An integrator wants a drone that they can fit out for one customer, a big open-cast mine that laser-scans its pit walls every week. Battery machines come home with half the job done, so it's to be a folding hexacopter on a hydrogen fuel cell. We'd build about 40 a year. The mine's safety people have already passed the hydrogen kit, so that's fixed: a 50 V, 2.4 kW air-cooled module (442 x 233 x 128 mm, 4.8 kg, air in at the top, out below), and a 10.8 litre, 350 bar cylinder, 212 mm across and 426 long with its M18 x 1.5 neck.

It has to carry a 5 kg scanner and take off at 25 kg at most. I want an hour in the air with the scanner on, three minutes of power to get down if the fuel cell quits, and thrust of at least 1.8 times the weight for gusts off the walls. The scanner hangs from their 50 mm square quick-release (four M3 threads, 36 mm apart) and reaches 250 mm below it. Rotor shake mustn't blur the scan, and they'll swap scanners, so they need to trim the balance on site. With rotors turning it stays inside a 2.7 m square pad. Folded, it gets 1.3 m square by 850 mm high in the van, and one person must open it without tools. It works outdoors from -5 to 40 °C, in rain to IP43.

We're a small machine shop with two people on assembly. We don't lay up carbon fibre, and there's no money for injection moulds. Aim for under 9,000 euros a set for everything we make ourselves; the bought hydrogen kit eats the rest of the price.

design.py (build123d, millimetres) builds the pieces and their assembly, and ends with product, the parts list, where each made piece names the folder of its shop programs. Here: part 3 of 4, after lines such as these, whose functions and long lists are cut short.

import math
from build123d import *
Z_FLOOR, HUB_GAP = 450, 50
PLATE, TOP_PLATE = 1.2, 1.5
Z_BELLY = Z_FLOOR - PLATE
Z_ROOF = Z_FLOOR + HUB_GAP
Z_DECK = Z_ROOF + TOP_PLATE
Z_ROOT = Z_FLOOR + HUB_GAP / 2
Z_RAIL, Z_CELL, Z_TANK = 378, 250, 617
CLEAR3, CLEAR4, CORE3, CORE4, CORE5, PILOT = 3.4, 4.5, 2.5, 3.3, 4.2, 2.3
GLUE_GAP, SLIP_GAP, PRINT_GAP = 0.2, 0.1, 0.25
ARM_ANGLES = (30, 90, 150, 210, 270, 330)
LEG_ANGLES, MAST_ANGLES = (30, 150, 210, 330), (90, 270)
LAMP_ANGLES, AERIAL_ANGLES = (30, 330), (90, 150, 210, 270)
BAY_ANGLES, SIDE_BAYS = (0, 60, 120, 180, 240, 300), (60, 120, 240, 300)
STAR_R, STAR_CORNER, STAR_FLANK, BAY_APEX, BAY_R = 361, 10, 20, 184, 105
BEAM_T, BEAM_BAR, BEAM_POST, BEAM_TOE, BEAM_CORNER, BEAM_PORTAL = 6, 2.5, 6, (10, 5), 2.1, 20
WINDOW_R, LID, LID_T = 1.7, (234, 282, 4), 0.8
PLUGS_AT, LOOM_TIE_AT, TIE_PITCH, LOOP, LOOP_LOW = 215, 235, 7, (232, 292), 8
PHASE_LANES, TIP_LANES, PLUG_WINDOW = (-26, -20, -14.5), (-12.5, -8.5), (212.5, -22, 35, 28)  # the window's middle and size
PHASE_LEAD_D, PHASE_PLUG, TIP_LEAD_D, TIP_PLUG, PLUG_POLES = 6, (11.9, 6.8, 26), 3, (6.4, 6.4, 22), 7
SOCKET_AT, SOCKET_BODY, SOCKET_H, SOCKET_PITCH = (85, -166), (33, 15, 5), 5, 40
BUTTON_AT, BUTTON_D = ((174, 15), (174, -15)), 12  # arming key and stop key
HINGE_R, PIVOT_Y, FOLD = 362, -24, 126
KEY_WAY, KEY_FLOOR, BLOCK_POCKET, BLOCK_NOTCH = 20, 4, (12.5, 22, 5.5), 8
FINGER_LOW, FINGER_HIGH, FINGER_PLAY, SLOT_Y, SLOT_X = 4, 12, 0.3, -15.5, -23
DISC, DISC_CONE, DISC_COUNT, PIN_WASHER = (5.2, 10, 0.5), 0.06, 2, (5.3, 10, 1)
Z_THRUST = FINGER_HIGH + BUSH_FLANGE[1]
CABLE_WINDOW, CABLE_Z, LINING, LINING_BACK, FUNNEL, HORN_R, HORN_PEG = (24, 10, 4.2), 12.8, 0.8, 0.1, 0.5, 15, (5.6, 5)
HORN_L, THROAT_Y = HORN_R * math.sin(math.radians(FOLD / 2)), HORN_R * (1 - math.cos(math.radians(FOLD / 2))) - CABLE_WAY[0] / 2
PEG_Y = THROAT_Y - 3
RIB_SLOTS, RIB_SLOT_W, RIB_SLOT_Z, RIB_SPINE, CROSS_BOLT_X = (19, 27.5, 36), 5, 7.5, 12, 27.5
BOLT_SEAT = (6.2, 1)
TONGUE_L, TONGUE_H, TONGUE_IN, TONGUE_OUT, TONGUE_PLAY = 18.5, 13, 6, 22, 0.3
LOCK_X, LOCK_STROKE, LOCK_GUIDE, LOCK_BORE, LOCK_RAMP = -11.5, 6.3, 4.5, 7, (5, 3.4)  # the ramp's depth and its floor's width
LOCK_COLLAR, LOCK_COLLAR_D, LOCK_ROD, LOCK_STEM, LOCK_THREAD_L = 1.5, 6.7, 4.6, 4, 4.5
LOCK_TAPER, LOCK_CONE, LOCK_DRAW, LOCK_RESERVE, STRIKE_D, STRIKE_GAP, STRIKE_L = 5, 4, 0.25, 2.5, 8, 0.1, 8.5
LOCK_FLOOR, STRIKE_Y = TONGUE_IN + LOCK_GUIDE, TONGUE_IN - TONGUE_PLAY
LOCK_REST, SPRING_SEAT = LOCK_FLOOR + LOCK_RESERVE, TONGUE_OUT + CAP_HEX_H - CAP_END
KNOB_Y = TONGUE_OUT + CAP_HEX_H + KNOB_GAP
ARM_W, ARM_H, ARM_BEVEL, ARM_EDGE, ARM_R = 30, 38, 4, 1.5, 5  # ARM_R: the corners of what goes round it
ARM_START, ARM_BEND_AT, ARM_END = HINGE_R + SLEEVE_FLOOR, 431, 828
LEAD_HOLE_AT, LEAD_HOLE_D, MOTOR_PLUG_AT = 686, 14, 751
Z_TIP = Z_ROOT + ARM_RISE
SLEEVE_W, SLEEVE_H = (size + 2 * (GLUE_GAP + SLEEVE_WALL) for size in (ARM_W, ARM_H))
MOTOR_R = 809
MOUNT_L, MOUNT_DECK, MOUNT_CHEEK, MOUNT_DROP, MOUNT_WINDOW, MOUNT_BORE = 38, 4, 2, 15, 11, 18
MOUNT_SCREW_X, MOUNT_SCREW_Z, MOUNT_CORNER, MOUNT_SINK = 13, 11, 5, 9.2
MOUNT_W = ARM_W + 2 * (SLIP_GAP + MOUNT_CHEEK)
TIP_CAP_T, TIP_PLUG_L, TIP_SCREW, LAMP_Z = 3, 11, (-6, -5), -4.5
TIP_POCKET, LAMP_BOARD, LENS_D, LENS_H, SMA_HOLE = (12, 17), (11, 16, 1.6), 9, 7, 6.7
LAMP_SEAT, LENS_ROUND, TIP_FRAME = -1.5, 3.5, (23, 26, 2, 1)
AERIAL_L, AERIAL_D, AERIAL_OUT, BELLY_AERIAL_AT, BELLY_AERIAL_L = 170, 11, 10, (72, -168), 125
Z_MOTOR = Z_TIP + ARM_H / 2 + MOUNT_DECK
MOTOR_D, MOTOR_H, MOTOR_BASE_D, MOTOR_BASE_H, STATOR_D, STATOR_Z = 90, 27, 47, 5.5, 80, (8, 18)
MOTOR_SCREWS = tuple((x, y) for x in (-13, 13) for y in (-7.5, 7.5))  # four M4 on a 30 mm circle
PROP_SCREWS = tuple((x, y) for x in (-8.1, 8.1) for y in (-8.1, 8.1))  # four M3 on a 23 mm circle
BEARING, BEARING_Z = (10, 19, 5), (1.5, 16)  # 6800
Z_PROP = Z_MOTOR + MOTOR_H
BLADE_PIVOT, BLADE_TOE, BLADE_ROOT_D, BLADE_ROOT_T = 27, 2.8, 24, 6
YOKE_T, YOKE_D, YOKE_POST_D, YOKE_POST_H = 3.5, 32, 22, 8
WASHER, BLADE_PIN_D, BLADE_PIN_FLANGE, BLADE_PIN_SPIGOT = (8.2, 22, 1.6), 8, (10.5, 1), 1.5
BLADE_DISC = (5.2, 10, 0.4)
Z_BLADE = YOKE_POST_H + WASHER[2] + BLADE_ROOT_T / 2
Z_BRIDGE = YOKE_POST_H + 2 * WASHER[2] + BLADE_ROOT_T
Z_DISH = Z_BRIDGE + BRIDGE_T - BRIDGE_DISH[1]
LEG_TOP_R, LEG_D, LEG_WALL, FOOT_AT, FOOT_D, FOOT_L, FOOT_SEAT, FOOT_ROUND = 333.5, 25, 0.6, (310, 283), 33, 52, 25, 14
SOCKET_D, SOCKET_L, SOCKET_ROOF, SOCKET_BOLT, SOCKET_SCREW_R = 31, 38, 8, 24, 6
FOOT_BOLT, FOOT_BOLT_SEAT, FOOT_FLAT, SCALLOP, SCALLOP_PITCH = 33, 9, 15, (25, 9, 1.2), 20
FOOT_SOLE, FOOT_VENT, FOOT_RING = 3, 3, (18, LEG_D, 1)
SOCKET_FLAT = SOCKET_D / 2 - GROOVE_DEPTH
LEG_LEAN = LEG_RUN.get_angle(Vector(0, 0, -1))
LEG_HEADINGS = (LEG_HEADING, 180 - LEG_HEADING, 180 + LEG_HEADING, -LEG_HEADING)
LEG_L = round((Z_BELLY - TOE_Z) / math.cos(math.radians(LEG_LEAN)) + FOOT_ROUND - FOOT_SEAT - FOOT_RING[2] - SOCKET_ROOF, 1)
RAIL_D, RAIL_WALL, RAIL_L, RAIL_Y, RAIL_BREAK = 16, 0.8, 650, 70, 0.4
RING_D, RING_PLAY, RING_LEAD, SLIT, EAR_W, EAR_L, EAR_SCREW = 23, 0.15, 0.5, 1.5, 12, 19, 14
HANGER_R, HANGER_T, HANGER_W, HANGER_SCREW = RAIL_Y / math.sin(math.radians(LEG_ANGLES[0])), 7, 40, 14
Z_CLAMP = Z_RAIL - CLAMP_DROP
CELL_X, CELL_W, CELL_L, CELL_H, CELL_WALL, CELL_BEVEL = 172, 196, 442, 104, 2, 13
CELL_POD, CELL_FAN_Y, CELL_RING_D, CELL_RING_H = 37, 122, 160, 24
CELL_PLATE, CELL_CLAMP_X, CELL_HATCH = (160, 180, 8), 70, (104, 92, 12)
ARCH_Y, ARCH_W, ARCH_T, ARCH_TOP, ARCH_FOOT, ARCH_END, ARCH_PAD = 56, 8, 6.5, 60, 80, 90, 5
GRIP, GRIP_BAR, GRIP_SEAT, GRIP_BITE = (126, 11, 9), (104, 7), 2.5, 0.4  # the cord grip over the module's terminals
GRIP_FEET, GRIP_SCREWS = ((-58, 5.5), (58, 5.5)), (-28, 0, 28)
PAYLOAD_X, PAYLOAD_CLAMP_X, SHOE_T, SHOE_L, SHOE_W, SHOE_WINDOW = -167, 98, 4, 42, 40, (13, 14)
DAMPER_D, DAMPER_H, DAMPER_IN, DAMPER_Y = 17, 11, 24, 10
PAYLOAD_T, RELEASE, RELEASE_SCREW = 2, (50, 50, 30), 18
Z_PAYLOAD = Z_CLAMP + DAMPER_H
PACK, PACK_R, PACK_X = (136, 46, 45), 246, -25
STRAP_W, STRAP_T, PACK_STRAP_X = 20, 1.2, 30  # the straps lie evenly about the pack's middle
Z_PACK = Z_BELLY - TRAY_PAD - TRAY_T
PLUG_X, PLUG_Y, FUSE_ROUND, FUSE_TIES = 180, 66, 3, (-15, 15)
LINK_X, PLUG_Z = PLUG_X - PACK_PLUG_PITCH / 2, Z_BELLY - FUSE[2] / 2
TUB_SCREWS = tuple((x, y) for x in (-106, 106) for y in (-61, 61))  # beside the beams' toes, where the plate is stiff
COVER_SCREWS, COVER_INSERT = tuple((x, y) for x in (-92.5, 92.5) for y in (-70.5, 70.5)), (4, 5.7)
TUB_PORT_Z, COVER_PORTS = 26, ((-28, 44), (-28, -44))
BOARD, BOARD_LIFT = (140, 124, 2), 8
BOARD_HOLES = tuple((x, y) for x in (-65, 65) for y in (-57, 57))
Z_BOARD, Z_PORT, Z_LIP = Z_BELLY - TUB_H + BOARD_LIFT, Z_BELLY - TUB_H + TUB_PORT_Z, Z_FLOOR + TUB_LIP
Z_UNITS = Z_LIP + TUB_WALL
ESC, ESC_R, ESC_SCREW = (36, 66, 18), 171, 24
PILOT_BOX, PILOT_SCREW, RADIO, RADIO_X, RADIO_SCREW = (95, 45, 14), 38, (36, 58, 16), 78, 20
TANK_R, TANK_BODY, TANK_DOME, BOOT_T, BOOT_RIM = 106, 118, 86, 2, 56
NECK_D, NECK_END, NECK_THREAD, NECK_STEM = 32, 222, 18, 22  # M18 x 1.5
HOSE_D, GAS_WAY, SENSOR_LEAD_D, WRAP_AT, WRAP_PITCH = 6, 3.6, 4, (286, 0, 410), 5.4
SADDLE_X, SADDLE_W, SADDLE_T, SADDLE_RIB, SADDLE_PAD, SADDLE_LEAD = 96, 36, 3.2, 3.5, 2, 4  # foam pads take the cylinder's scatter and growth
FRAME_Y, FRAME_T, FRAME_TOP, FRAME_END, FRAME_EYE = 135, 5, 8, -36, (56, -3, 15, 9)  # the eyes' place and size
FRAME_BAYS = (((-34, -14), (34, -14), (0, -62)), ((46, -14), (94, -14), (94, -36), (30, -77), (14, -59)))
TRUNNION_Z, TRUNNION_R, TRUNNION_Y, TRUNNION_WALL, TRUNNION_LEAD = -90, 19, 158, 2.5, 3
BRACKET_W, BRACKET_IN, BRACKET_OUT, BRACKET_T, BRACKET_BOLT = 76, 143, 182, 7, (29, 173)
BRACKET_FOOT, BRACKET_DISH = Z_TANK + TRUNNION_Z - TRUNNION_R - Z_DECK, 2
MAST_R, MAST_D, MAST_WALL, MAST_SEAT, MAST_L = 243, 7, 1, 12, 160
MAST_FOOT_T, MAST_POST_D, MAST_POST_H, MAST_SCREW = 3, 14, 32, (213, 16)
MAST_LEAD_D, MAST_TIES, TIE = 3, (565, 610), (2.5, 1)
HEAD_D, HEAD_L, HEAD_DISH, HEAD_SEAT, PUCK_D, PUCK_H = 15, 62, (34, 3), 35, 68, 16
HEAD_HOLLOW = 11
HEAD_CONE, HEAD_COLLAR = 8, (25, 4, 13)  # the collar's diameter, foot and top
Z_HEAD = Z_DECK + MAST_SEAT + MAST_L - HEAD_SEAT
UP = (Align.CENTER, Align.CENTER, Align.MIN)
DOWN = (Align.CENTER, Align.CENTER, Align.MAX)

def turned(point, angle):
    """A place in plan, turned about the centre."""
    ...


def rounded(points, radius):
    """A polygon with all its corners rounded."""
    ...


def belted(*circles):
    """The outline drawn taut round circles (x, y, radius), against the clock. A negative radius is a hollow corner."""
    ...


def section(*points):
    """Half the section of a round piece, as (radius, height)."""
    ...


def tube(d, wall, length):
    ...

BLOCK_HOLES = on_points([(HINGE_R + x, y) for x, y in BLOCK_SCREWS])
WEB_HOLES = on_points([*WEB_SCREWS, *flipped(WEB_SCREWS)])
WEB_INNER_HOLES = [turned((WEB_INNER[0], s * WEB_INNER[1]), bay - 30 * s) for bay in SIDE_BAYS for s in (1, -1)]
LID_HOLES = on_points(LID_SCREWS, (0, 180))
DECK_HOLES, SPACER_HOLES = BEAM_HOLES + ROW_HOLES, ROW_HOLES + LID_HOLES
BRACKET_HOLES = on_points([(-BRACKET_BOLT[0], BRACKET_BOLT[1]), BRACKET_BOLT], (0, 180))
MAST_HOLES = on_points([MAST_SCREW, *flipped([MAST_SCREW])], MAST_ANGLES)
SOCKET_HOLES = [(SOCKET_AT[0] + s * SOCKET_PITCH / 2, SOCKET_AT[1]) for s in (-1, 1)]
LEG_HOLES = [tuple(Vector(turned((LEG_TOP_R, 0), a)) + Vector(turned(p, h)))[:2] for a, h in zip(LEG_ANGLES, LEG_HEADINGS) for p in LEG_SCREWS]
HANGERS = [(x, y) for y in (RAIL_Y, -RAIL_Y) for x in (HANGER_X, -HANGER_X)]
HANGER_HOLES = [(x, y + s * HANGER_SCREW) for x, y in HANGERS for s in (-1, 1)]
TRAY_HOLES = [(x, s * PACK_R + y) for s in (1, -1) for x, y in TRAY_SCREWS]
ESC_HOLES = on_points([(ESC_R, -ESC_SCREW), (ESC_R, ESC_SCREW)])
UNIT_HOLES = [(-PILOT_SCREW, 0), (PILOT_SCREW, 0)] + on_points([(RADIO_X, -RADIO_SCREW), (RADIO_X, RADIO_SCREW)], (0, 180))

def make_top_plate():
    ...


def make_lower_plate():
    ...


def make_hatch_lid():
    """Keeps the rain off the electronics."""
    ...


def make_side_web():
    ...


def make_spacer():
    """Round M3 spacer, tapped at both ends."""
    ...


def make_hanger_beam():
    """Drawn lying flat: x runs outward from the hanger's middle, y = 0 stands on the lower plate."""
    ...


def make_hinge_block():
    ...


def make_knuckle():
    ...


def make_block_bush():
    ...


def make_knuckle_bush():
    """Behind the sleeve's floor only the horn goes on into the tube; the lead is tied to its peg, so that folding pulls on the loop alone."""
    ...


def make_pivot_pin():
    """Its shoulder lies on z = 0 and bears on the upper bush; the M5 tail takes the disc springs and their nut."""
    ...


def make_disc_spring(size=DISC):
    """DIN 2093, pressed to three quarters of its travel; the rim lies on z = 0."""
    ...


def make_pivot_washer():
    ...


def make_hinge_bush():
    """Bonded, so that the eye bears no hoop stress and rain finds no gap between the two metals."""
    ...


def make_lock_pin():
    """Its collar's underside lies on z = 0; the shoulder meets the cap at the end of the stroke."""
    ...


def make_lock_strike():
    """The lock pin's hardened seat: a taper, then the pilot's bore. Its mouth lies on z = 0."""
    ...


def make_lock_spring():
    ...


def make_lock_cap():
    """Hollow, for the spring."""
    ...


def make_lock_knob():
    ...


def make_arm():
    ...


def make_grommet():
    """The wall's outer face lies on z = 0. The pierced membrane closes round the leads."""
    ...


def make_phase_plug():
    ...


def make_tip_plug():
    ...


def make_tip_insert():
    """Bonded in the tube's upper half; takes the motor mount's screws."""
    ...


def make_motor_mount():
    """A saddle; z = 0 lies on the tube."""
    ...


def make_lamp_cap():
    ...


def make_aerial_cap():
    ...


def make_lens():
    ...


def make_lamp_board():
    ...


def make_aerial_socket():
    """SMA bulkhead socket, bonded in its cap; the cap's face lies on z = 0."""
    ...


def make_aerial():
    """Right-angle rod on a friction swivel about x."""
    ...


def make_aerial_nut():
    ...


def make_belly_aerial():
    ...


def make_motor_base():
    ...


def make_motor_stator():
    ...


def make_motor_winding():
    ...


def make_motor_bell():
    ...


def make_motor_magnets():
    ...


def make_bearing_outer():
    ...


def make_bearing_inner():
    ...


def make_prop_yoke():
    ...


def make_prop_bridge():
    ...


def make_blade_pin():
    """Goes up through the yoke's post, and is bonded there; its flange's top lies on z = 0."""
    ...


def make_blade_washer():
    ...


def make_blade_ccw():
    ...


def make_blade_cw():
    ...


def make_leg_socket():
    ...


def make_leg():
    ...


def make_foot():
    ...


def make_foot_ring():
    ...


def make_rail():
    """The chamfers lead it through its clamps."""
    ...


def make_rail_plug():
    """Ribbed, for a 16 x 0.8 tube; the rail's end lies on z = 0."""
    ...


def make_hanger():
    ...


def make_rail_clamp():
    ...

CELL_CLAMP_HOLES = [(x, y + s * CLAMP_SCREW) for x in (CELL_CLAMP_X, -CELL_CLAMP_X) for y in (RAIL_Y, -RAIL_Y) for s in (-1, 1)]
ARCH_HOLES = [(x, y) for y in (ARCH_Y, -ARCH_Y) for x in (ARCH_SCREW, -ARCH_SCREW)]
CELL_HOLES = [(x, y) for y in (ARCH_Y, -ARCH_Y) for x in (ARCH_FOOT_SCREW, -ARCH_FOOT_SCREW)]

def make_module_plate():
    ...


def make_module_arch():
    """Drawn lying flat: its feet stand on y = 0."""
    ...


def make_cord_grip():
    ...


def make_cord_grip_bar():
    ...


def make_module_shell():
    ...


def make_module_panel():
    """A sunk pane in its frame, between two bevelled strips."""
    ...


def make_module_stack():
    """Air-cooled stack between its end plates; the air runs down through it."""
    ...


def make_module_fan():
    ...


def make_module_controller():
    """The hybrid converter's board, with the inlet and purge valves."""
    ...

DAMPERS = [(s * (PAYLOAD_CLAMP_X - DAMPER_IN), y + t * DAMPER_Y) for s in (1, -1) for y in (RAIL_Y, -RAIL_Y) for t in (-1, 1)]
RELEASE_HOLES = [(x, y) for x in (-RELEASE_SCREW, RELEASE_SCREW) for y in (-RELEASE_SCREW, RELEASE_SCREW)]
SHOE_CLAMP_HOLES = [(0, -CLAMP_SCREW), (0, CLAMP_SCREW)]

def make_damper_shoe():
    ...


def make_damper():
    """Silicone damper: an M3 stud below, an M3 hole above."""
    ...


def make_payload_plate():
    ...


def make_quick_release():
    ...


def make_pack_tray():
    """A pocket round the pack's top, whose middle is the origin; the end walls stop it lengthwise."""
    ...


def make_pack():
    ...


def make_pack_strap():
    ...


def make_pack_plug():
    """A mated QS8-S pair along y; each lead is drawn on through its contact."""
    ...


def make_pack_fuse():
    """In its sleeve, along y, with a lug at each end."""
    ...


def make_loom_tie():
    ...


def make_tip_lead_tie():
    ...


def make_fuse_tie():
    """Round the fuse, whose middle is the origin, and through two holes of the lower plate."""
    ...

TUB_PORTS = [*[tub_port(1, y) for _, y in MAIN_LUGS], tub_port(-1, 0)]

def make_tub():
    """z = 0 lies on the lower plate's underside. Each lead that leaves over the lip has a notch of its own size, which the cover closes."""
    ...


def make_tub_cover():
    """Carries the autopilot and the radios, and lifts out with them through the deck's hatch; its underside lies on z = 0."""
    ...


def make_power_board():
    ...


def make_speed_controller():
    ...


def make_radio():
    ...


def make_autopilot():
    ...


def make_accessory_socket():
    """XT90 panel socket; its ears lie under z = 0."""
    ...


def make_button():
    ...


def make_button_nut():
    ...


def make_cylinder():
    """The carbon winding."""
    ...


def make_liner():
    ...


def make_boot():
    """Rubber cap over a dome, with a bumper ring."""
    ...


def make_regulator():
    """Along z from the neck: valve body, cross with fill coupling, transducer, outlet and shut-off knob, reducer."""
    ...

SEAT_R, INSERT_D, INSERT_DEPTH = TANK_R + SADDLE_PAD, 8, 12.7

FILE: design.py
SADDLE_R, TRUNNION_END = SEAT_R + SADDLE_T, TRUNNION_Y - PRINT_GAP


def half_ring(inner, outer):
    """The lower half of a ring."""
    with BuildSketch() as ring:
        Circle(outer)
        Circle(inner, mode=Mode.SUBTRACT)
        split(bisect_by=Plane.XZ)
    return ring.sketch


def make_cradle():
    """Two saddles between two trusses; the origin lies on the cylinder's axis."""
    end, top, length = SADDLE_X + SADDLE_W / 2, FRAME_TOP - 2, TRUNNION_END - FRAME_Y
    truss = belted((end - 3, FRAME_TOP - 3, 3), (3 - end, FRAME_TOP - 3, 3), (3 - end, FRAME_END, 3), (0, TRUNNION_Z, TRUNNION_R), (end - 3, FRAME_END, 3))
    bays = [rounded(FRAME_BAYS[0], 5), *[rounded([(s * x, z) for x, z in FRAME_BAYS[1]], 5) for s in (1, -1)]]
    gussets = [rounded([(s * 125, -2), (s * 125, FRAME_END + 4), (s * 110, FRAME_END + 4), (s * 115, -2)], 2) for s in (1, -1)]
    mouth = belted((SEAT_R, 0, 0), (SEAT_R + SADDLE_LEAD, top + 1, 0), (-SEAT_R - SADDLE_LEAD, top + 1, 0), (-SEAT_R, 0, 0))
    saddle, sole = half_ring(SEAT_R, SADDLE_R), TRUNNION_Z - TRUNNION_R
    with BuildPart() as cradle:
        for x in (SADDLE_X, -SADDLE_X):
            extrude(Plane.YZ.offset(x) * saddle, amount=SADDLE_W / 2, both=True)
            for rib in (x - (SADDLE_W - SADDLE_RIB) / 2, x + (SADDLE_W - SADDLE_RIB) / 2):  # the strap runs between these ribs
                with BuildSketch(Plane.YZ.offset(rib)):
                    with Locations((0, FRAME_END - 1)):
                        Rectangle(2 * FRAME_Y - 2, top - FRAME_END + 1, align=(Align.CENTER, Align.MIN))
                    Circle(SEAT_R, mode=Mode.SUBTRACT)
                    add([mouth, *gussets], mode=Mode.SUBTRACT)
                extrude(amount=SADDLE_RIB / 2, both=True)
        for s in (1, -1):
            with BuildSketch(Plane.XZ.offset(s * FRAME_Y)):
                add(truss)
                add(bays, mode=Mode.SUBTRACT)
                with Locations(FRAME_EYE[:2], (-FRAME_EYE[0], FRAME_EYE[1])):
                    SlotOverall(*FRAME_EYE[2:], mode=Mode.SUBTRACT)
            extrude(amount=-s * FRAME_T)
            with BuildSketch(Plane.XZ.offset(s * (FRAME_Y - FRAME_T))):  # trunnion: its flat sole keeps the cradle level
                with Locations((0, TRUNNION_Z)):
                    Circle(TRUNNION_R - 1)
                    Rectangle(2 * TRUNNION_R + 4, TRUNNION_R, align=(Align.CENTER, Align.MAX))
            extrude(amount=s * (length + FRAME_T))
            with BuildSketch(Plane.XZ.offset(s * (FRAME_Y - FRAME_T))):  # cored from the inside, between four spokes
                with Locations((0, TRUNNION_Z)):
                    Circle(TRUNNION_R - 1 - TRUNNION_WALL)
                    Circle(INSERT_D, mode=Mode.SUBTRACT)
                    for spoke in (0, 90):
                        Rectangle(2 * TRUNNION_R, TRUNNION_WALL, rotation=spoke, mode=Mode.SUBTRACT)
            extrude(amount=s * (length + FRAME_T - TRUNNION_LEAD - 1), mode=Mode.SUBTRACT)
            with Locations(Plane.XZ.offset(s * TRUNNION_END) * Pos(0, TRUNNION_Z)):
                Cylinder(INSERT_D / 2, 2 * INSERT_DEPTH + 3, mode=Mode.SUBTRACT)
        with BuildSketch(Plane.YZ):  # lead-ins under the trunnions' ends
            with GridLocations(2 * TRUNNION_END, 1, 2, 1):
                with Locations((0, sole)):
                    RegularPolygon(TRUNNION_LEAD, 4)
        extrude(amount=2 * TRUNNION_R, both=True, mode=Mode.SUBTRACT)
    return cradle.part


def make_saddle_pad():
    """A strip of foam, as it lies in its saddle."""
    with BuildPart() as pad:
        extrude(Plane.YZ * half_ring(TANK_R, SEAT_R), amount=SADDLE_W / 2, both=True)
    return pad.part


def make_cradle_bracket():
    """z = 0 lies on the top plate, y = 0 against the trunnion."""
    axis = BRACKET_FOOT + TRUNNION_R
    cheek = belted((TRUNNION_R + 5, 0, 0), (0, axis, TRUNNION_R), (-TRUNNION_R - 5, 0, 0))
    stay = belted((0, 0, 0), (BRACKET_OUT - TRUNNION_Y - 2, 0, 0), (BRACKET_OUT - TRUNNION_Y - 2, BRACKET_FOOT, 0), (BRACKET_T, axis - 6, 0), (0, axis - 6, 0))
    lead_in = belted((0, axis + TRUNNION_R / 2, 0), (TRUNNION_LEAD, axis + TRUNNION_R, 0), (0, axis + TRUNNION_R, 0))
    with BuildPart() as bracket:
        with BuildSketch():
            with Locations((0, (BRACKET_IN + BRACKET_OUT) / 2 - TRUNNION_Y)):
                RectangleRounded(BRACKET_W, BRACKET_OUT - BRACKET_IN, 9)
        extrude(amount=BRACKET_FOOT)
        with BuildSketch(Plane.XY.offset(BRACKET_FOOT)):  # the bolts lie in dishes
            with Locations(*[(s * BRACKET_BOLT[0], (BRACKET_OUT - TRUNNION_Y - BRACKET_T) / 2) for s in (1, -1)]):
                RectangleRounded(11, BRACKET_OUT - TRUNNION_Y + 2, 5)
        extrude(amount=-BRACKET_DISH, mode=Mode.SUBTRACT)
        extrude(Plane.XZ * cheek, amount=-BRACKET_T)
        extrude(Plane.YZ * lead_in, amount=TRUNNION_R, both=True, mode=Mode.SUBTRACT)
        for s in (1, -1):
            extrude(Plane.YZ.offset(s * (TRUNNION_R + 1)) * stay, amount=1.5, both=True)
        with Locations(Plane.XZ * Pos(0, axis)):
            Cylinder(3.3, 3 * BRACKET_T, mode=Mode.SUBTRACT)
        with Locations(*[(s * BRACKET_BOLT[0], BRACKET_BOLT[1] - TRUNNION_Y) for s in (1, -1)]):
            Hole(CLEAR4 / 2)
    return bracket.part


CLAMP_KNOB_STUD = 18


def make_clamp_knob():
    with BuildPart() as knob:
        with BuildSketch(Plane.XY.offset(10)) as grip:
            Circle(15)
            with PolarLocations(16.5, 10):
                Circle(3.2, mode=Mode.SUBTRACT)
            fillet(grip.vertices(), 1)
        extrude(amount=11)
        Cylinder(7, 10, align=UP)
        Cylinder(3, CLAMP_KNOB_STUD, align=DOWN)
        with Locations((0, 0, 21)):
            with PolarLocations(8, 6):
                Cylinder(2, 6, mode=Mode.SUBTRACT)
    return knob.part


def heat_set_insert(d, outside, length):
    with BuildPart() as insert:
        Cylinder(outside / 2, length, align=DOWN)
        Hole(d / 2)
    return insert.part


def make_tank_strap():
    """Over the cylinder and round the saddle."""
    loop = lambda t: belted((0, 0, TANK_R + t), (0.5 - SADDLE_R, -0.5, 0.75 + t), (0, -0.1, SADDLE_R + t), (SADDLE_R - 0.5, -0.5, 0.75 + t))
    with BuildPart() as strap:
        extrude(Plane.YZ * loop(STRAP_T), amount=STRAP_W / 2, both=True)
        extrude(Plane.YZ * loop(0), amount=STRAP_W, both=True, mode=Mode.SUBTRACT)
    return strap.part

# ---------------------------------------------------------------- satellite masts

def make_mast_foot():
    x, y = MAST_SCREW[0] - MAST_R, MAST_SCREW[1]
    sole = belted((x - 4, -y, 6), (x + 6, -y, 6), (x + 17, -y + 2, -4), (0, 0, MAST_POST_D / 2 + 2), (x + 17, y - 2, -4), (x + 6, y, 6), (x - 4, y, 6))
    with BuildPart() as foot:
        extrude(sole, amount=MAST_FOOT_T)
        Cylinder(MAST_POST_D / 2, MAST_POST_H, align=UP)
        with Locations((0, 0, MAST_SEAT)):
            Cylinder(MAST_D / 2 + GLUE_GAP, MAST_POST_H, align=UP, mode=Mode.SUBTRACT)
        with Locations((x, y), (x, -y)):
            Hole(CLEAR3 / 2)
    return foot.part


def make_mast():
    return tube(MAST_D, MAST_WALL, MAST_L)


MAST_LEAD_Y = (MAST_D + MAST_LEAD_D) / 2 + 0.1


def tie(first, second, width, thickness):
    """A band drawn taut round two round things (x, y, radius)."""
    with BuildPart() as band:
        extrude(belted(*[(x, y, r + thickness) for x, y, r in (first, second)]), amount=width / 2, both=True)
        extrude(belted(first, second), amount=width, both=True, mode=Mode.SUBTRACT)
    return band.part


def post_tie(post, lead, at):
    """Round a post on the z axis and a lead beside it; its head lies on the side that at points to."""
    band = tie((0, 0, post / 2), (0, lead[0], lead[1] / 2), *TIE)
    with BuildPart() as piece:
        add(band)
        with Locations((0, at + math.copysign(TIE[1] / 2 + 2, at))):
            Box(4.5, 4, 4.5)
    return piece.part


def make_mast_tie():
    return post_tie(MAST_D, (MAST_LEAD_Y, MAST_LEAD_D), -MAST_D / 2)


def root_tie(d):
    """Round a knuckle bush's peg and the lead in its throat."""
    return post_tie(HORN_PEG[0], (THROAT_Y + d / 2 - PEG_Y, d), THROAT_Y + d - PEG_Y)


def make_root_tie():
    return root_tie(PHASE_LEAD_D)


def make_tip_root_tie():
    return root_tie(TIP_LEAD_D)


def make_hose_wrap():
    return tie((0, -WRAP_PITCH / 2, HOSE_D / 2), (0, WRAP_PITCH / 2, SENSOR_LEAD_D / 2), STRAP_W, 2 * STRAP_T)


def make_mast_head():
    bore, r, collar, dish = MAST_D / 2 + PRINT_GAP, HEAD_D / 2, HEAD_COLLAR[0] / 2, HEAD_DISH[0] / 2
    with BuildPart() as head:
        revolve(section((bore, 0), (r, 0), (collar, HEAD_COLLAR[1]), (collar, HEAD_COLLAR[2]), (r, HEAD_COLLAR[2]), (r, HEAD_L - HEAD_CONE),
                        (dish, HEAD_L - HEAD_DISH[1]), (dish, HEAD_L), (HEAD_HOLLOW / 2, HEAD_L), (HEAD_HOLLOW / 2, HEAD_SEAT + 2), (0, HEAD_SEAT + 2),
                        (0, HEAD_SEAT), (bore, HEAD_SEAT)))
    return head.part


def make_receiver():
    with BuildPart() as puck:
        Cylinder(PUCK_D / 2, PUCK_H, align=UP)
        chamfer(puck.edges().sort_by(Axis.Z)[0], 3)
        fillet(puck.edges().sort_by(Axis.Z)[-1], 3)
        with BuildSketch(Plane.XY.offset(PUCK_H)):  # the button's seam and two lamp windows
            Circle(17.5)
            Circle(16.5, mode=Mode.SUBTRACT)
            with GridLocations(PUCK_D - 8, 1, 2, 1):
                Rectangle(12, 9)
        extrude(amount=-1, mode=Mode.SUBTRACT)
    return puck.part


# ---------------------------------------------------------------- fasteners

def screw(kind, d, length):
    """The face that bears, or a countersunk head's top, lies on z = 0, the shank points to -z."""
    r = d / 2
    shank = [(0, -length), (r - 0.12 * d, -length), (r, 0.12 * d - length)]
    heads = {"ISO7380": ([(r, 0), (0.95 * d, 0), (0.95 * d, 0.1 * d), (0.75 * d, 0.38 * d), (0.45 * d, 0.55 * d), (0, 0.55 * d)], 0.63 * d),
             "ISO4762": ([(r, 0), (0.75 * d + 0.5, 0), (0.75 * d + 0.5, 0.9 * d), (0.65 * d + 0.5, d), (0, d)], 0.78 * d),
             "ISO10642": ([(r, -0.62 * d), (1.12 * d, 0), (0, 0)], 0.63 * d),
             "TAPPING": ([(r, 0), (0.95 * d, 0), (0.95 * d, 0.45 * d), (0.62 * d, 0.83 * d), (0, 0.83 * d)], 0.6 * d)}
    head, key = heads[kind]
    if kind == "TAPPING":
        shank = [(0, -length), (0.1 * d, -length), (r, 0.8 * d - length)]
    with BuildPart() as piece:
        revolve(section(*shank, *head))
        with BuildSketch(Plane.XY.offset(head[-1][1])):
            RegularPolygon(key / 2, 6, major_radius=False)
        extrude(amount=-0.35 * d, mode=Mode.SUBTRACT)
    return piece.part


def lock_nut(d):
    flats, height = {3: (5.5, 4), 4: (7, 5), 5: (8, 6.2)}[d]
    with BuildPart() as nut:
        with BuildSketch():
            RegularPolygon(flats / 2, 6, major_radius=False)
        extrude(amount=0.8 * d)
        Cylinder(0.47 * flats, height, align=UP)
        Hole(d / 2)
    return nut.part


# ---------------------------------------------------------------- assembly

CLOCKWISE = (30, 150, 270)  # rotors, seen from above
OVER = Rot(180, 0, 0)  # a screw that goes in from below
FROM_Y = {1: Rot(-90, 0, 0), -1: Rot(90, 0, 0)}  # z toward +y or -y
ALONG_X = Rot(0, 90, 0)

ARMS = [Rot(0, 0, a) for a in ARM_ANGLES]
HINGES = [arm * Pos(HINGE_R, 0, Z_ROOT) for arm in ARMS]
LOCKS = [hinge * Pos(LOCK_X, 0, 0) * FROM_Y[1] for hinge in HINGES]
MOTORS = [arm * Pos(MOTOR_R, 0, Z_MOTOR) for arm in ARMS]
PROPS = [arm * Pos(MOTOR_R, 0, Z_PROP) for arm in ARMS]
PIVOTS = [prop * Pos(0, s * BLADE_PIVOT) for prop in PROPS for s in (1, -1)]
BLADES = {a: [prop * Pos(0, s * BLADE_PIVOT, Z_BLADE) * Rot(0, 0, 180 + s * BLADE_TOE) for s in (1, -1)] for a, prop in zip(ARM_ANGLES, PROPS)}
TIPS = {a: Rot(0, 0, a) * Pos(ARM_END, 0, Z_TIP) for a in ARM_ANGLES}
SOCKETS = [Pos(*turned((LEG_TOP_R, 0, Z_BELLY), a)) * Rot(0, 0, h) * Rot(0, -LEG_LEAN, 0) for a, h in zip(LEG_ANGLES, LEG_HEADINGS)]
FEET = [socket * Pos(0, 0, -SOCKET_ROOF - LEG_L - FOOT_RING[2] - FOOT_SEAT) for socket in SOCKETS]
MASTS = [Rot(0, 0, a) * Pos(MAST_R, 0) for a in MAST_ANGLES]
CELL = Pos(CELL_X, 0, Z_CELL)
CLAMP_PLACES = [(x + s * reach, y) for x, reach in ((CELL_X, CELL_CLAMP_X), (PAYLOAD_X, PAYLOAD_CLAMP_X)) for s in (1, -1) for y in (RAIL_Y, -RAIL_Y)]
HANGER_RINGS = [Location(Plane((x, y, Z_RAIL), x_dir=(0, y, 0), z_dir=(y, 0, 0))) for x, y in HANGERS]
CLAMP_RINGS = [Location(Plane((x, y, Z_RAIL), x_dir=(0, y, 0), z_dir=(-y, 0, 0))) for x, y in CLAMP_PLACES]
SHOES = [Pos(x, y, Z_CLAMP - SHOE_T) * Rot(0, 0, 180 if x > PAYLOAD_X else 0) for x, y in CLAMP_PLACES[4:]]
TRUNNIONS = [Pos(0, s * TRUNNION_Y, Z_TANK + TRUNNION_Z) * FROM_Y[s] for s in (1, -1)]
PINS = [hinge * Pos(0, PIVOT_Y) for hinge in HINGES]
UNDER_PINS = [pin * Pos(0, 0, -HUB_GAP / 2) * OVER for pin in PINS]
PACKS = [Pos(PACK_X, s * PACK_R, Z_PACK) for s in (1, -1)]
RAILS = [Pos(-RAIL_L / 2, y, Z_RAIL) * ALONG_X for y in (RAIL_Y, -RAIL_Y)]
Z_LOW, Z_HIGH = Z_ROOT - CABLE_Z, Z_ROOT + CABLE_Z
Z_TIED, Z_TIP_TIED, Z_LYING = Z_FLOOR + PHASE_LEAD_D / 2, Z_FLOOR + TIP_LEAD_D / 2, Z_TIP + (ARM_H + PHASE_PLUG[1]) / 2


def at(places, z, x=0):
    return [Pos(p[0] + x, p[1], z) for p in places]


if __name__ == "__main__":
    def copies(piece, places):
        return [place * piece for place in places]

    def within(frames, *places):
        return [frame * place for frame in frames for place in places]

    def button_screw(d, length):
        return screw("ISO7380", d, length)

    def cap_screw(d, length):
        return screw("ISO4762", d, length)

    long_tapper, short_tapper = screw("TAPPING", 2.9, 9.5), screw("TAPPING", 2.2, 6.5)
    lamps, aerials = [TIPS[a] for a in LAMP_ANGLES], [TIPS[a] for a in AERIAL_ANGLES]
    tank = Pos(0, 0, Z_TANK)

    assembly = Compound(children=[
        Pos(0, 0, Z_BELLY) * make_lower_plate(),  # Lower plate-1
        Pos(0, 0, Z_ROOF) * make_top_plate(),  # Top plate-1
        *copies(make_side_web(), [Rot(0, 0, a) * Pos(BAY_APEX, 0, Z_FLOOR) for a in BAY_ANGLES]),  # Side web
        *copies(long_tapper, at(WEB_HOLES + WEB_INNER_HOLES, Z_DECK) + within(at(WEB_HOLES, Z_BELLY), OVER)),  # Web screw
        *copies(make_spacer(), at(SPACER_HOLES, Z_FLOOR)),  # Spacer
        *copies(make_hanger_beam(), [Rot(0, 0, a) * Pos(HANGER_R, 0, Z_FLOOR) * FROM_Y[-1] for a in LEG_ANGLES]),  # Hanger beam
        *copies(button_screw(3, 8), at(DECK_HOLES, Z_DECK) + within(at(DECK_HOLES + LID_HOLES, Z_BELLY), OVER)),  # Spacer screw, thread lock
        Pos(0, 0, Z_DECK) * make_hatch_lid(),  # Hatch lid-1
        *copies(button_screw(3, 8), at(LID_HOLES, Z_DECK + LID_T)),  # Lid screw, thread lock
        *copies(make_loom_tie(), within(ARMS, Pos(LOOM_TIE_AT, PHASE_LANES[0], Z_FLOOR))),  # Loom tie
        *copies(make_tip_lead_tie(), within(ARMS, Pos(LOOM_TIE_AT, TIP_LANES[0], Z_FLOOR))),  # Tip lead tie
        *copies(make_phase_plug(), within(ARMS, Pos(PLUGS_AT, PHASE_LANES[0], Z_TIED))),  # Phase plug
        *copies(make_tip_plug(), within(ARMS, Pos(PLUGS_AT, TIP_LANES[0], Z_TIP_TIED))),  # Tip plug
        *copies(make_hinge_block(), HINGES),  # Hinge block
        *copies(button_screw(4, 8), at(BLOCK_HOLES, Z_DECK) + within(at(BLOCK_HOLES, Z_BELLY), OVER)),  # Block screw, thread lock
        *copies(make_pivot_pin(), within(PINS, Pos(0, 0, Z_THRUST))),  # Pivot pin
        *copies(make_pivot_washer(), UNDER_PINS),  # Pivot washer
        *copies(make_disc_spring(), within(UNDER_PINS, *[Pos(0, 0, PIN_WASHER[2] + i * DISC[2]) for i in range(DISC_COUNT)])),  # Disc spring
        *copies(lock_nut(5), within(UNDER_PINS, Pos(0, 0, PIN_WASHER[2] + DISC_COUNT * DISC[2] + DISC_CONE))),  # Pivot nut
        *copies(make_lock_strike(), within(LOCKS, Pos(-LOCK_DRAW, 0, STRIKE_Y))),  # Lock strike
        *copies(make_knuckle(), HINGES),  # Knuckle
        *copies(make_hinge_bush(), within(PINS, Pos(0, 0, FINGER_HIGH), Pos(0, 0, -FINGER_HIGH) * OVER)),  # Hinge bush
        *copies(make_block_bush(), within(HINGES, *[Pos(-LINING_BACK, 0, z) * Rot(0, 180, 0) for z in (CABLE_Z, -CABLE_Z)])),  # Block cable bush
        *copies(make_knuckle_bush(), within(HINGES, *[Pos(LINING_BACK, 0, z) for z in (CABLE_Z, -CABLE_Z)])),  # Knuckle cable bush
        *copies(make_root_tie(), within(HINGES, Pos(LINING_BACK + HORN_L + TIE[0] / 2, PEG_Y, -CABLE_Z) * ALONG_X)),  # Root tie
        *copies(make_tip_root_tie(), within(HINGES, Pos(LINING_BACK + HORN_L + TIE[0] / 2, PEG_Y, CABLE_Z) * ALONG_X)),  # Tip root tie
        *copies(make_lock_pin(), within(LOCKS, Pos(0, 0, LOCK_REST))),  # Lock pin
        *copies(make_lock_spring(), within(LOCKS, Pos(0, 0, LOCK_REST + LOCK_COLLAR))),  # Lock spring
        *copies(make_lock_cap(), within(LOCKS, Pos(0, 0, TONGUE_OUT))),  # Lock cap
        *copies(make_lock_knob(), within(LOCKS, Pos(0, 0, KNOB_Y))),  # Lock knob
        *copies(make_arm(), within(ARMS, Pos(ARM_START, 0, Z_ROOT))),  # Arm
        *copies(cap_screw(3, 40), within(HINGES, Pos(CROSS_BOLT_X, SLEEVE_W / 2 - BOLT_SEAT[1]) * FROM_Y[1])),  # Root bolt
        *copies(lock_nut(3), within(HINGES, Pos(CROSS_BOLT_X, -SLEEVE_W / 2) * FROM_Y[-1])),  # Root nut
        *copies(make_grommet(), within(ARMS, Pos(LEAD_HOLE_AT, 0, Z_TIP + ARM_H / 2)) + within([Pos(0, 0, Z_BELLY)], *TUB_PORTS)
                + at(COVER_PORTS, Z_UNITS)),  # Grommet
        *copies(make_phase_plug(), within(ARMS, Pos(MOTOR_PLUG_AT, 0, Z_LYING))),  # Motor plug
        *copies(make_tip_insert(), within(ARMS, Pos(MOTOR_R, 0, Z_TIP))),  # Tip insert
        *copies(make_motor_mount(), within(MOTORS, Pos(0, 0, -MOUNT_DECK))),  # Motor mount
        *copies(button_screw(3, 10), within(ARMS, *[Pos(MOTOR_R + x, s * MOUNT_W / 2, Z_TIP + MOUNT_SCREW_Z) * FROM_Y[s]
                                                    for s in (1, -1) for x in (-MOUNT_SCREW_X, MOUNT_SCREW_X)])),  # Mount screw, thread lock
        *copies(make_lamp_cap(), lamps),  # Lamp cap
        *copies(make_lamp_board(), within(lamps, Location(Plane.YZ) * Pos(0, LAMP_Z, LAMP_SEAT - LAMP_BOARD[2]))),  # Lamp board
        *copies(make_lens(), within(lamps, Pos(0.5, 0, LAMP_Z) * ALONG_X)),  # Lamp lens
        *copies(make_aerial_cap(), aerials),  # Antenna cap
        *copies(make_aerial_socket(), within(aerials, Pos(TIP_CAP_T, 0, LAMP_Z) * ALONG_X)),  # Antenna socket
        *copies(make_aerial(), within(aerials, Pos(AERIAL_OUT, 0, LAMP_Z))),  # Antenna
        *copies(short_tapper, within(TIPS.values(), *[Pos(TIP_SCREW[0], s * ARM_W / 2, TIP_SCREW[1]) * FROM_Y[s] for s in (1, -1)])),  # Cap screw
        *copies(make_motor_base(), MOTORS),  # Motor base
        *copies(make_motor_stator(), MOTORS),  # Motor stator
        *copies(make_motor_winding(), MOTORS),  # Motor winding
        *copies(make_bearing_outer(), within(MOTORS, *[Pos(0, 0, z) for z in BEARING_Z])),  # Motor bearing outer ring
        *copies(make_bearing_inner(), within(MOTORS, *[Pos(0, 0, z) for z in BEARING_Z])),  # Motor bearing inner ring
        *copies(make_motor_bell(), MOTORS),  # Motor bell
        *copies(make_motor_magnets(), MOTORS),  # Motor magnets
        *copies(screw("ISO10642", 4, 8), within(MOTORS, *within(at(MOTOR_SCREWS, -MOUNT_DECK + 0.1), OVER))),  # Motor screw, thread lock
        *copies(make_prop_yoke(), PROPS),  # Propeller yoke
        *copies(button_screw(3, 8), within(PROPS, *at(PROP_SCREWS, YOKE_T))),  # Yoke screw, thread lock
        *copies(make_blade_pin(), PIVOTS),  # Blade pin
        *copies(make_blade_washer(), within(PIVOTS, Pos(0, 0, YOKE_POST_H), Pos(0, 0, Z_BRIDGE - WASHER[2]))),  # Friction washer
        *copies(make_blade_cw(), [p for a in ARM_ANGLES if a in CLOCKWISE for p in BLADES[a]]),  # Propeller blade CW
        *copies(make_blade_ccw(), [p for a in ARM_ANGLES if a not in CLOCKWISE for p in BLADES[a]]),  # Propeller blade CCW
        *copies(make_prop_bridge(), within(PROPS, Pos(0, 0, Z_BRIDGE))),  # Propeller bridge
        *copies(make_disc_spring(BLADE_DISC), within(PIVOTS, Pos(0, 0, Z_DISH))),  # Blade disc spring
        *copies(button_screw(5, 8), within(PIVOTS, Pos(0, 0, Z_DISH + BLADE_DISC[2] + DISC_CONE))),  # Blade screw, thread lock
        *copies(make_leg_socket(), SOCKETS),  # Leg socket
        *copies(cap_screw(4, 12), at(LEG_HOLES, Z_FLOOR + KEY_FLOOR)),  # Socket screw, thread lock
        *copies(make_leg(), within(FEET, Pos(0, 0, FOOT_SEAT + FOOT_RING[2]))),  # Leg
        *copies(make_foot_ring(), within(FEET, Pos(0, 0, FOOT_SEAT))),  # Foot ring
        *copies(make_foot(), FEET),  # Foot
        *copies(button_screw(3, 35), within(SOCKETS, Pos(0, SOCKET_FLAT, -SOCKET_BOLT) * FROM_Y[1])
                + within(FEET, Pos(0, FOOT_FLAT, FOOT_BOLT) * FROM_Y[1])),  # Leg bolt
        *copies(lock_nut(3), within(SOCKETS, Pos(0, -SOCKET_FLAT, -SOCKET_BOLT) * FROM_Y[-1])
                + within(FEET, Pos(0, -FOOT_FLAT, FOOT_BOLT) * FROM_Y[-1])),  # Leg nut
        *copies(make_hanger(), HANGER_RINGS),  # Rail hanger
        *copies(button_screw(3, 8), at(HANGER_HOLES, Z_FLOOR)),  # Hanger screw, thread lock
        *copies(cap_screw(3, 12), at(HANGERS, Z_FLOOR + BEAM_TOE[1])),  # Beam screw, thread lock
        *copies(make_rail(), RAILS),  # Rail
        *copies(make_rail_plug(), within(RAILS, Pos(0, 0, RAIL_L), OVER)),  # Rail plug
        *copies(make_rail_clamp(), CLAMP_RINGS),  # Rail clamp
        *copies(cap_screw(3, 12), within(HANGER_RINGS + CLAMP_RINGS, Pos(EAR_W / 2, -EAR_SCREW) * ALONG_X)),  # Pinch screw, thread lock
        Pos(CELL_X, 0, Z_CLAMP - TOP_PLATE) * make_module_plate(),  # Module plate-1
        *copies(button_screw(3, 10), within(at(CELL_CLAMP_HOLES, Z_CLAMP - TOP_PLATE, CELL_X), OVER)
                + within(SHOES, *within(at(SHOE_CLAMP_HOLES, 0), OVER))),  # Clamp screw, thread lock
        Pos(CELL_X, 0, Z_CLAMP) * make_cord_grip(),  # Cord grip-1
        Pos(CELL_X, 0, Z_CLAMP) * make_cord_grip_bar(),  # Cord grip bar-1
        *copies(long_tapper, within(at(GRIP_FEET, Z_CLAMP - TOP_PLATE, CELL_X), OVER)
                + [Pos(CELL_X + x, -GRIP_SEAT, Z_CLAMP + GRIP[2] / 2) * FROM_Y[-1] for x in GRIP_SCREWS]),  # Grip screw
        *copies(make_module_arch(), [CELL * Pos(0, y, CELL_H / 2) * FROM_Y[-1] for y in (ARCH_Y, -ARCH_Y)]),  # Module arch
        *copies(cap_screw(4, 8), at(ARCH_HOLES, Z_CLAMP, CELL_X)),  # Arch screw, thread lock
        *copies(cap_screw(3, 12), within([CELL], *at(CELL_HOLES, CELL_H / 2 + ARCH_PAD))),  # Module screw, thread lock
        CELL * make_module_shell(),  # Fuel cell shell-1
        *copies(make_module_panel(), [CELL * Pos(0, s * CELL_L / 2) * FROM_Y[s] for s in (1, -1)]),  # Fuel cell panel
        *copies(make_module_stack(), [CELL * Pos(0, s * CELL_FAN_Y) for s in (1, -1)]),  # Fuel cell stack
        *copies(make_module_fan(), [CELL * Pos(0, s * CELL_FAN_Y, -CELL_H / 2 - CELL_RING_H) for s in (1, -1)]),  # Fuel cell fan
        CELL * Pos(0, 0, -20) * make_module_controller(),  # Fuel cell controller-1
        *copies(make_damper_shoe(), SHOES),  # Damper shoe
        *copies(make_damper(), at(DAMPERS, Z_CLAMP, PAYLOAD_X)),  # Damper
        Pos(PAYLOAD_X, 0, Z_PAYLOAD) * make_payload_plate(),  # Payload plate-1
        Pos(PAYLOAD_X, 0, Z_PAYLOAD) * make_quick_release(),  # Payload quick release-1
        *copies(button_screw(3, 8), at(RELEASE_HOLES, Z_PAYLOAD + PAYLOAD_T, PAYLOAD_X)),  # Payload screw, thread lock
        *copies(button_screw(3, 6), at(DAMPERS, Z_PAYLOAD + PAYLOAD_T, PAYLOAD_X)),  # Damper screw, thread lock
        *copies(make_pack_tray(), PACKS),  # Pack tray
        *copies(long_tapper, at(TRAY_HOLES, Z_FLOOR)),  # Tray screw
        *copies(make_pack(), PACKS),  # Buffer battery
        *copies(make_pack_strap(), within(PACKS, *[Pos(s * PACK_STRAP_X, 0) * Rot(0, 0, 90) for s in (1, -1)])),  # Pack strap
        *copies(make_pack_plug(), [Pos(PLUG_X, s * PLUG_Y, PLUG_Z) for s in (1, -1)]),  # Pack plug
        Pos(LINK_X, 0, PLUG_Z) * make_pack_fuse(),  # Pack fuse-1
        *copies(make_fuse_tie(), [Pos(LINK_X, y, PLUG_Z) for y in FUSE_TIES]),  # Fuse tie
        Pos(0, 0, Z_BELLY) * make_tub(),  # Tub-1
        *copies(long_tapper, within(at(TUB_SCREWS, Z_BELLY), OVER)),  # Tub screw
        *copies(heat_set_insert(3, *COVER_INSERT), at(COVER_SCREWS, Z_LIP)),  # Cover insert
        Pos(0, 0, Z_LIP) * make_tub_cover(),  # Tub cover-1
        *copies(button_screw(3, 6), at(COVER_SCREWS, Z_UNITS)),  # Cover screw, thread lock
        Pos(0, 0, Z_BOARD) * make_power_board(),  # Power board-1
        *copies(long_tapper, at(BOARD_HOLES, Z_BOARD + BOARD[2])),  # Board screw
        *copies(make_speed_controller(), within(ARMS, Pos(ESC_R, 0, Z_FLOOR))),  # Speed controller
        Pos(0, 0, Z_UNITS) * make_autopilot(),  # Autopilot-1
        *copies(make_radio(), at([(RADIO_X, 0), (-RADIO_X, 0)], Z_UNITS)),  # Radio
        *copies(button_screw(3, 6), within(at(ESC_HOLES, Z_BELLY) + at(UNIT_HOLES, Z_LIP), OVER)),  # Case screw, thread lock
        Pos(*BELLY_AERIAL_AT, Z_BELLY) * make_belly_aerial(),  # Belly antenna-1
        Pos(*BELLY_AERIAL_AT, Z_FLOOR) * make_aerial_nut(),  # Belly antenna nut-1
        Pos(*SOCKET_AT, Z_ROOF) * make_accessory_socket(),  # Accessory socket-1
        *copies(button_screw(3, 8), at(SOCKET_HOLES, Z_DECK)),  # Accessory screw, thread lock
        *copies(make_button(), at(BUTTON_AT, Z_DECK)),  # Push button
        *copies(make_button_nut(), at(BUTTON_AT, Z_ROOF)),  # Push button nut
        *copies(make_mast_foot(), within(MASTS, Pos(0, 0, Z_DECK))),  # Mast foot
        *copies(button_screw(3, 10), at(MAST_HOLES, Z_DECK + MAST_FOOT_T)),  # Mast bolt
        *copies(lock_nut(3), within(at(MAST_HOLES, Z_ROOF), OVER)),  # Mast nut
        *copies(make_mast(), within(MASTS, Pos(0, 0, Z_DECK + MAST_SEAT))),  # Mast
        *copies(make_mast_head(), within(MASTS, Pos(0, 0, Z_HEAD))),  # Mast head
        *copies(make_mast_tie(), within(MASTS, *[Pos(0, 0, z) for z in MAST_TIES])),  # Mast tie
        *copies(make_receiver(), within(MASTS, Pos(0, 0, Z_HEAD + HEAD_L))),  # Satellite receiver
        *copies(make_cradle_bracket(), [Rot(0, 0, a) * Pos(0, TRUNNION_Y, Z_DECK) for a in (0, 180)]),  # Cradle bracket
        *copies(button_screw(4, 12), at(BRACKET_HOLES, Z_DECK + BRACKET_FOOT - BRACKET_DISH)),  # Bracket bolt
        *copies(lock_nut(4), within(at(BRACKET_HOLES, Z_ROOF), OVER)),  # Bracket nut
        tank * make_cradle(),  # Cradle-1

        *copies(make_saddle_pad(), at([(SADDLE_X, 0), (-SADDLE_X, 0)], Z_TANK)),  # Saddle pad
        *copies(heat_set_insert(6, INSERT_D, INSERT_DEPTH), within(TRUNNIONS, Pos(0, 0, -PRINT_GAP))),  # Cradle insert
        *copies(make_clamp_knob(), within(TRUNNIONS, Pos(0, 0, BRACKET_T))),  # Cradle knob
        tank * make_cylinder(),  # Hydrogen cylinder-1
        tank * make_liner(),  # Cylinder liner-1
        *copies(make_boot(), [tank, tank * Rot(0, 0, 180)]),  # Cylinder boot
        tank * Pos(NECK_END, 0) * ALONG_X * make_regulator(),  # Regulator-1
        *copies(make_tank_strap(), at([(SADDLE_X, 0), (-SADDLE_X, 0)], Z_TANK)),  # Cylinder strap
        Pos(WRAP_AT) * make_hose_wrap(),  # Hose wrap-1
    ])

    # ------------------------------------------------------------ product

    X, Y, Z, BELOW = [1, 0, 0], [0, 1, 0], [0, 0, 1], [0, 0, -1]
    LOCKED = ", thread lock"

    def names(piece, count, after=0):
        return [f"{piece}-{after + i + 1}" for i in range(count)]

    def of(k, piece, each=1):
        """The copies that belong to arm, leg or mast number k, counted from 0."""
        return names(piece, each, k * each)

    def one(k, piece):
        return f"{piece}-{k + 1}"

    def point(frame, *p):
        return [round(v, 3) for v in (frame * Pos(*p)).position]

    def way(frame, *d):
        return [round(v, 6) for v in (frame * Pos(*d)).position - frame.position]

    def put(what, way_in=None, travel=60, **more):
        return {"put": [what] if isinstance(what, str) else what, **({"from": way_in, "travel": travel} if way_in else {}), **more}

    def tapped(d, pitch, places, z0, z1, male=False):
        return [{"male": male, "d": d, "pitch": pitch, "from": [x, y, z0], "to": [x, y, z1]} for x, y in places]

    def made(folder, material, finish, **more):
        return {"folder": folder, "material": material, "finish": finish, **more}

    def bought(name, material, finish, grams, **more):
        return {"bought": name, "material": material, "finish": finish, "grams": grams, **more}

    def steel(size):
        return {"bought": size, "finish": "stainless steel"}

    LAMINATE, ALLOY, STRONG_ALLOY, NYLON = "phenolic laminate", "aluminium 6061-T6", "aluminium 7075-T6", "PA12"
    ANODISED, SINTERED = "black anodised", "#222325 plastic"
    MOTOR = "brushless outrunner motor 8010, 100 KV, 48 V, 1400 W peak, sensorless, two 6800 bearings"
    MODULE = "air-cooled PEM fuel cell power module 2400 W, 50 V, with hybrid converter, inlet and purge valves and fans"
    CYLINDER = "carbon-wrapped hydrogen cylinder 10.8 L, 350 bar, with end boots"
    AERIAL = "rod antenna 2.4 GHz and 900 MHz on a friction swivel, with SMA bulkhead socket"
    BUTTON = "sealed latching push button M12 x 0.75, IP67, 36 V 2 A"
    CENTRE = [(0, 0)]

    pieces = {
        "Lower plate": made("lower_plate", STRONG_ALLOY, ANODISED),
        "Top plate": made("top_plate", STRONG_ALLOY, ANODISED),
        "Hatch lid": made("hatch_lid", LAMINATE, "#0c0c0d plastic"),
        "Side web": made("side_web", NYLON, SINTERED),
        "Spacer": made("spacer", ALLOY, ANODISED),
        "Hanger beam": made("hanger_beam", ALLOY, ANODISED),
        "Hinge block": made("hinge_block", STRONG_ALLOY, ANODISED),
        "Knuckle": made("knuckle", STRONG_ALLOY, ANODISED),
        "Pivot pin": made("pivot_pin", "stainless steel 420", "stainless steel"),
        "Hinge bush": made("hinge_bush", "phosphor bronze", "bronze"),
        "Block cable bush": made("block_bush", NYLON, SINTERED),
        "Knuckle cable bush": made("knuckle_bush", NYLON, SINTERED),
        "Lock pin": made("lock_pin", "stainless steel 420", "stainless steel"),
        "Lock strike": made("lock_strike", "stainless steel 420", "stainless steel"),
        "Lock spring": made("lock_spring", "stainless steel 304", "stainless steel"),
        "Lock cap": made("lock_cap", ALLOY, "gold anodised"),
        "Lock knob": made("lock_knob", ALLOY, "gold anodised"),
        "Arm": made("arm", "aluminium 6063-T6", "#242527 paint"),
        "Tip insert": made("tip_insert", ALLOY, ANODISED),
        "Motor mount": made("motor_mount", ALLOY, ANODISED),
        "Lamp cap": made("lamp_cap", NYLON, SINTERED),
        "Antenna cap": made("antenna_cap", NYLON, SINTERED),
        "Lamp board": made("lamp_board", "FR4", "green"),
        "Lamp lens": made("lamp_lens", "acrylic", "#e0202a plastic"),
        "Propeller yoke": made("propeller_yoke", STRONG_ALLOY, ANODISED),
        "Propeller bridge": made("propeller_bridge", STRONG_ALLOY, ANODISED),
        "Blade pin": made("blade_pin", "stainless steel 303", "stainless steel"),
        "Leg socket": made("leg_socket", ALLOY, ANODISED),
        "Leg": made("leg", STRONG_ALLOY, ANODISED),
        "Foot": made("foot", "rubber EPDM", "black rubber"),  # 70 Shore A
        "Rail hanger": made("rail_hanger", ALLOY, ANODISED),
        "Rail": made("rail", STRONG_ALLOY, ANODISED),
        "Rail clamp": made("rail_clamp", ALLOY, ANODISED),
        "Module plate": made("module_plate", STRONG_ALLOY, ANODISED),
        "Module arch": made("module_arch", ALLOY, "aluminium"),
        "Cord grip": made("cord_grip", NYLON, SINTERED),
        "Cord grip bar": made("cord_grip_bar", NYLON, SINTERED),
        "Damper shoe": made("damper_shoe", ALLOY, ANODISED),
        "Payload plate": made("payload_plate", STRONG_ALLOY, ANODISED),
        "Pack tray": made("pack_tray", NYLON, SINTERED),
        "Tub": made("tub", NYLON, SINTERED),
        "Tub cover": made("tub_cover", NYLON, SINTERED),
        "Power board": made("power_board", "FR4", "black plastic"),
        "Mast foot": made("mast_foot", STRONG_ALLOY, ANODISED),
        "Mast": made("mast", STRONG_ALLOY, ANODISED),
        "Mast head": made("mast_head", NYLON, SINTERED),
        "Cradle bracket": made("cradle_bracket", NYLON, SINTERED),
        "Cradle": made("cradle", NYLON, SINTERED),
        "Motor base": bought(MOTOR, "aluminium 7075", ANODISED, 30, threads=tapped(4, 0.7, MOTOR_SCREWS, 0, MOTOR_BASE_H)),
        "Motor stator": bought(MOTOR, "electrical steel", "#2a2a2c paint", 72),
        "Motor winding": bought(MOTOR, "copper", "copper", 52),
        "Motor bearing outer ring": bought(MOTOR, "bearing steel", "steel", 3.5),
        "Motor bearing inner ring": bought(MOTOR, "bearing steel", "steel", 1.5),
        "Motor bell": bought(MOTOR, "aluminium and steel", ANODISED, 62, threads=tapped(3, 0.5, PROP_SCREWS, MOTOR_H, MOTOR_H - 5)),
        "Motor magnets": bought(MOTOR, "neodymium", "nickel", 26),
        "Propeller blade CW": bought("folding propeller blade 742 x 234, clockwise, sold in balanced pairs", "carbon fibre", "#17181a paint", 42),
        "Propeller blade CCW": bought("folding propeller blade 742 x 234, anticlockwise, sold in balanced pairs", "carbon fibre", "#17181a paint", 42),
        "Friction washer": bought("glass-filled PTFE thrust washer 8.2 x 22 x 1.6", "PTFE", "black plastic", 1.15),
        "Disc spring": bought("disc spring DIN 2093 A 10 x 5.2 x 0.5, free height 0.75, 325 N", "stainless spring steel 301", "stainless steel", 0.22, flexible=True),
        "Blade disc spring": bought("disc spring DIN 2093 B 10 x 5.2 x 0.4, free height 0.7, 210 N", "stainless spring steel 301", "stainless steel", 0.18, flexible=True),
        "Foot ring": bought("shim ring DIN 988 18 x 25 x 1", "stainless steel 304", "stainless steel", 1.9),
        "Saddle pad": bought("self-adhesive closed-cell EPDM foam strip 36 x 2 x 336", "foam", "black rubber", 3.6),
        "Rail plug": bought("ribbed tube plug for a 16 x 0.8 round tube", "TPE", "black rubber", 0.7),
        **{name: bought("keyed three-pole plug and socket with a latch, 30 A, splash-proof", "PA6", "black plastic", 4) for name in ("Phase plug", "Motor plug")},
        "Tip plug": bought("keyed in-line plug and socket with a latch, coaxial for an antenna, two-pole for a lamp", "PA6", "black plastic", 2),
        "Grommet": bought("rubber membrane grommet for a 14 mm hole, 1.5 mm panel", "rubber EPDM", "black rubber", 1.1, flexible=True),
        "Antenna socket": bought(AERIAL, "brass", "black nickel", 3),
        "Antenna": bought(AERIAL, "TPE", "black plastic", 16),
        "Belly antenna": bought("rod antenna 1090 MHz with SMA bulkhead socket", "TPE", "black plastic", 14, threads=tapped(6.3, 0.7, CENTRE, 0, 8, True)),
        "Belly antenna nut": bought("SMA nut 1/4-36", "brass", "brass", 0.4, threads=tapped(6.3, 0.7, CENTRE, 0, 2)),
        "Fuel cell shell": bought(MODULE, "PA12", "#46484b plastic", 620, threads=tapped(3, 0.5, CELL_HOLES, CELL_H / 2, CELL_H / 2 - 8)),
        "Fuel cell panel": bought(MODULE, "PC", "#303134 plastic", 10),
        "Fuel cell stack": bought(MODULE, "stainless steel", "#2b2b2d paint", 1550),
        "Fuel cell fan": bought(MODULE, "PA6-GF30", "black plastic", 220),
        "Fuel cell controller": bought(MODULE, "FR4", "green", 620),
        "Hydrogen cylinder": bought(CYLINDER, "carbon fibre", "#101012 paint", 2660),
        "Cylinder liner": bought(CYLINDER, "aluminium 6061-T6", "polished aluminium", 1350,
                                 threads=[{"male": False, "d": NECK_THREAD, "pitch": 1.5, "from": [NECK_END, 0, 0], "to": [NECK_END - NECK_STEM - 2, 0, 0]}]),
        "Cylinder boot": bought(CYLINDER, "rubber EPDM", "#3a3b3c plastic", 120),
        "Regulator": bought("hydrogen regulator 350 to 0.9 bar, M18 x 1.5 with its O-ring, with shut-off valve, fill coupling, burst disc and pressure transducer",
                            "aluminium 6082", "polished aluminium", 315, threads=tapped(NECK_THREAD, 1.5, CENTRE, 0, -NECK_STEM, True)),
        "Cylinder strap": bought("hook-and-loop webbing strap 20 x 850", "fabric", "#2c2d2f plastic", 16),
        "Hose wrap": bought("hook-and-loop cable wrap 20 x 100", "fabric", "#2c2d2f plastic", 2),
        **{name: bought("weatherproof nylon tie 2.5 x 100, drawn tight and trimmed", "PA6", "black plastic", 0.3, flexible=True)
           for name in ("Mast tie", "Loom tie", "Tip lead tie", "Root tie", "Tip root tie", "Fuse tie")},
        "Pack strap": bought("hook-and-loop webbing strap 20 x 280", "fabric", "#2c2d2f plastic", 5),
        "Buffer battery": bought("lithium polymer battery 6S 22.2 V 4.75 Ah, with protection board and thermistor", "pouch cells", "#1b1c20 plastic", 690),
        "Pack plug": bought("QS8-S anti-spark plug and socket, 110 A lasting, 300 A peak", "PA6", "black plastic", 35),
        "Pack fuse": bought("MIDI fuse 100 A 58 V, slow, bolted between two lugs in an insulating sleeve", "copper", "black plastic", 22),
        "Speed controller": bought("potted sensorless brushless speed controller 60 A, 14S, 61 V, with 80 V transistors; freewheeling", "aluminium", ANODISED, 70,
                                   threads=tapped(3, 0.5, [(0, -ESC_SCREW), (0, ESC_SCREW)], 0, 6)),
        "Autopilot": bought("autopilot with three damped inertial units on its carrier, 5.3 V 3 W", "aluminium", ANODISED, 75,
                            threads=tapped(3, 0.5, [(-PILOT_SCREW, 0), (PILOT_SCREW, 0)], 0, 6)),
        "Radio": bought("radio modem 2.4 GHz and 900 MHz, two antenna ports, 12 V 5 W", "aluminium", ANODISED, 45,
                        threads=tapped(3, 0.5, [(0, -RADIO_SCREW), (0, RADIO_SCREW)], 0, 6)),
        "Satellite receiver": bought("RTK satellite receiver with compass, 5 V 1 W, on an adhesive pad", "ASA", "#35373a plastic", 49),
        "Accessory socket": bought("XT90 panel socket, 60 V 45 A", "PA6", "#d9a826 plastic", 14,
                                   threads=tapped(3, 0.5, [(-SOCKET_PITCH / 2, 0), (SOCKET_PITCH / 2, 0)], 0, -6)),
        "Push button": bought(BUTTON, "aluminium", ANODISED, 6, threads=tapped(BUTTON_D, 0.75, CENTRE, 0, -12, True)),
        "Push button nut": bought(BUTTON, "brass", "nickel", 1, threads=tapped(BUTTON_D, 0.75, CENTRE, 0, -3)),
        "Damper": bought("silicone vibration damper 17 x 11, M3 stud and M3 hole", "silicone", "#1f5fc0 plastic", 4,
                         threads=tapped(3, 0.5, CENTRE, 0, -SHOE_T, True) + tapped(3, 0.5, CENTRE, DAMPER_H, DAMPER_H - 6)),
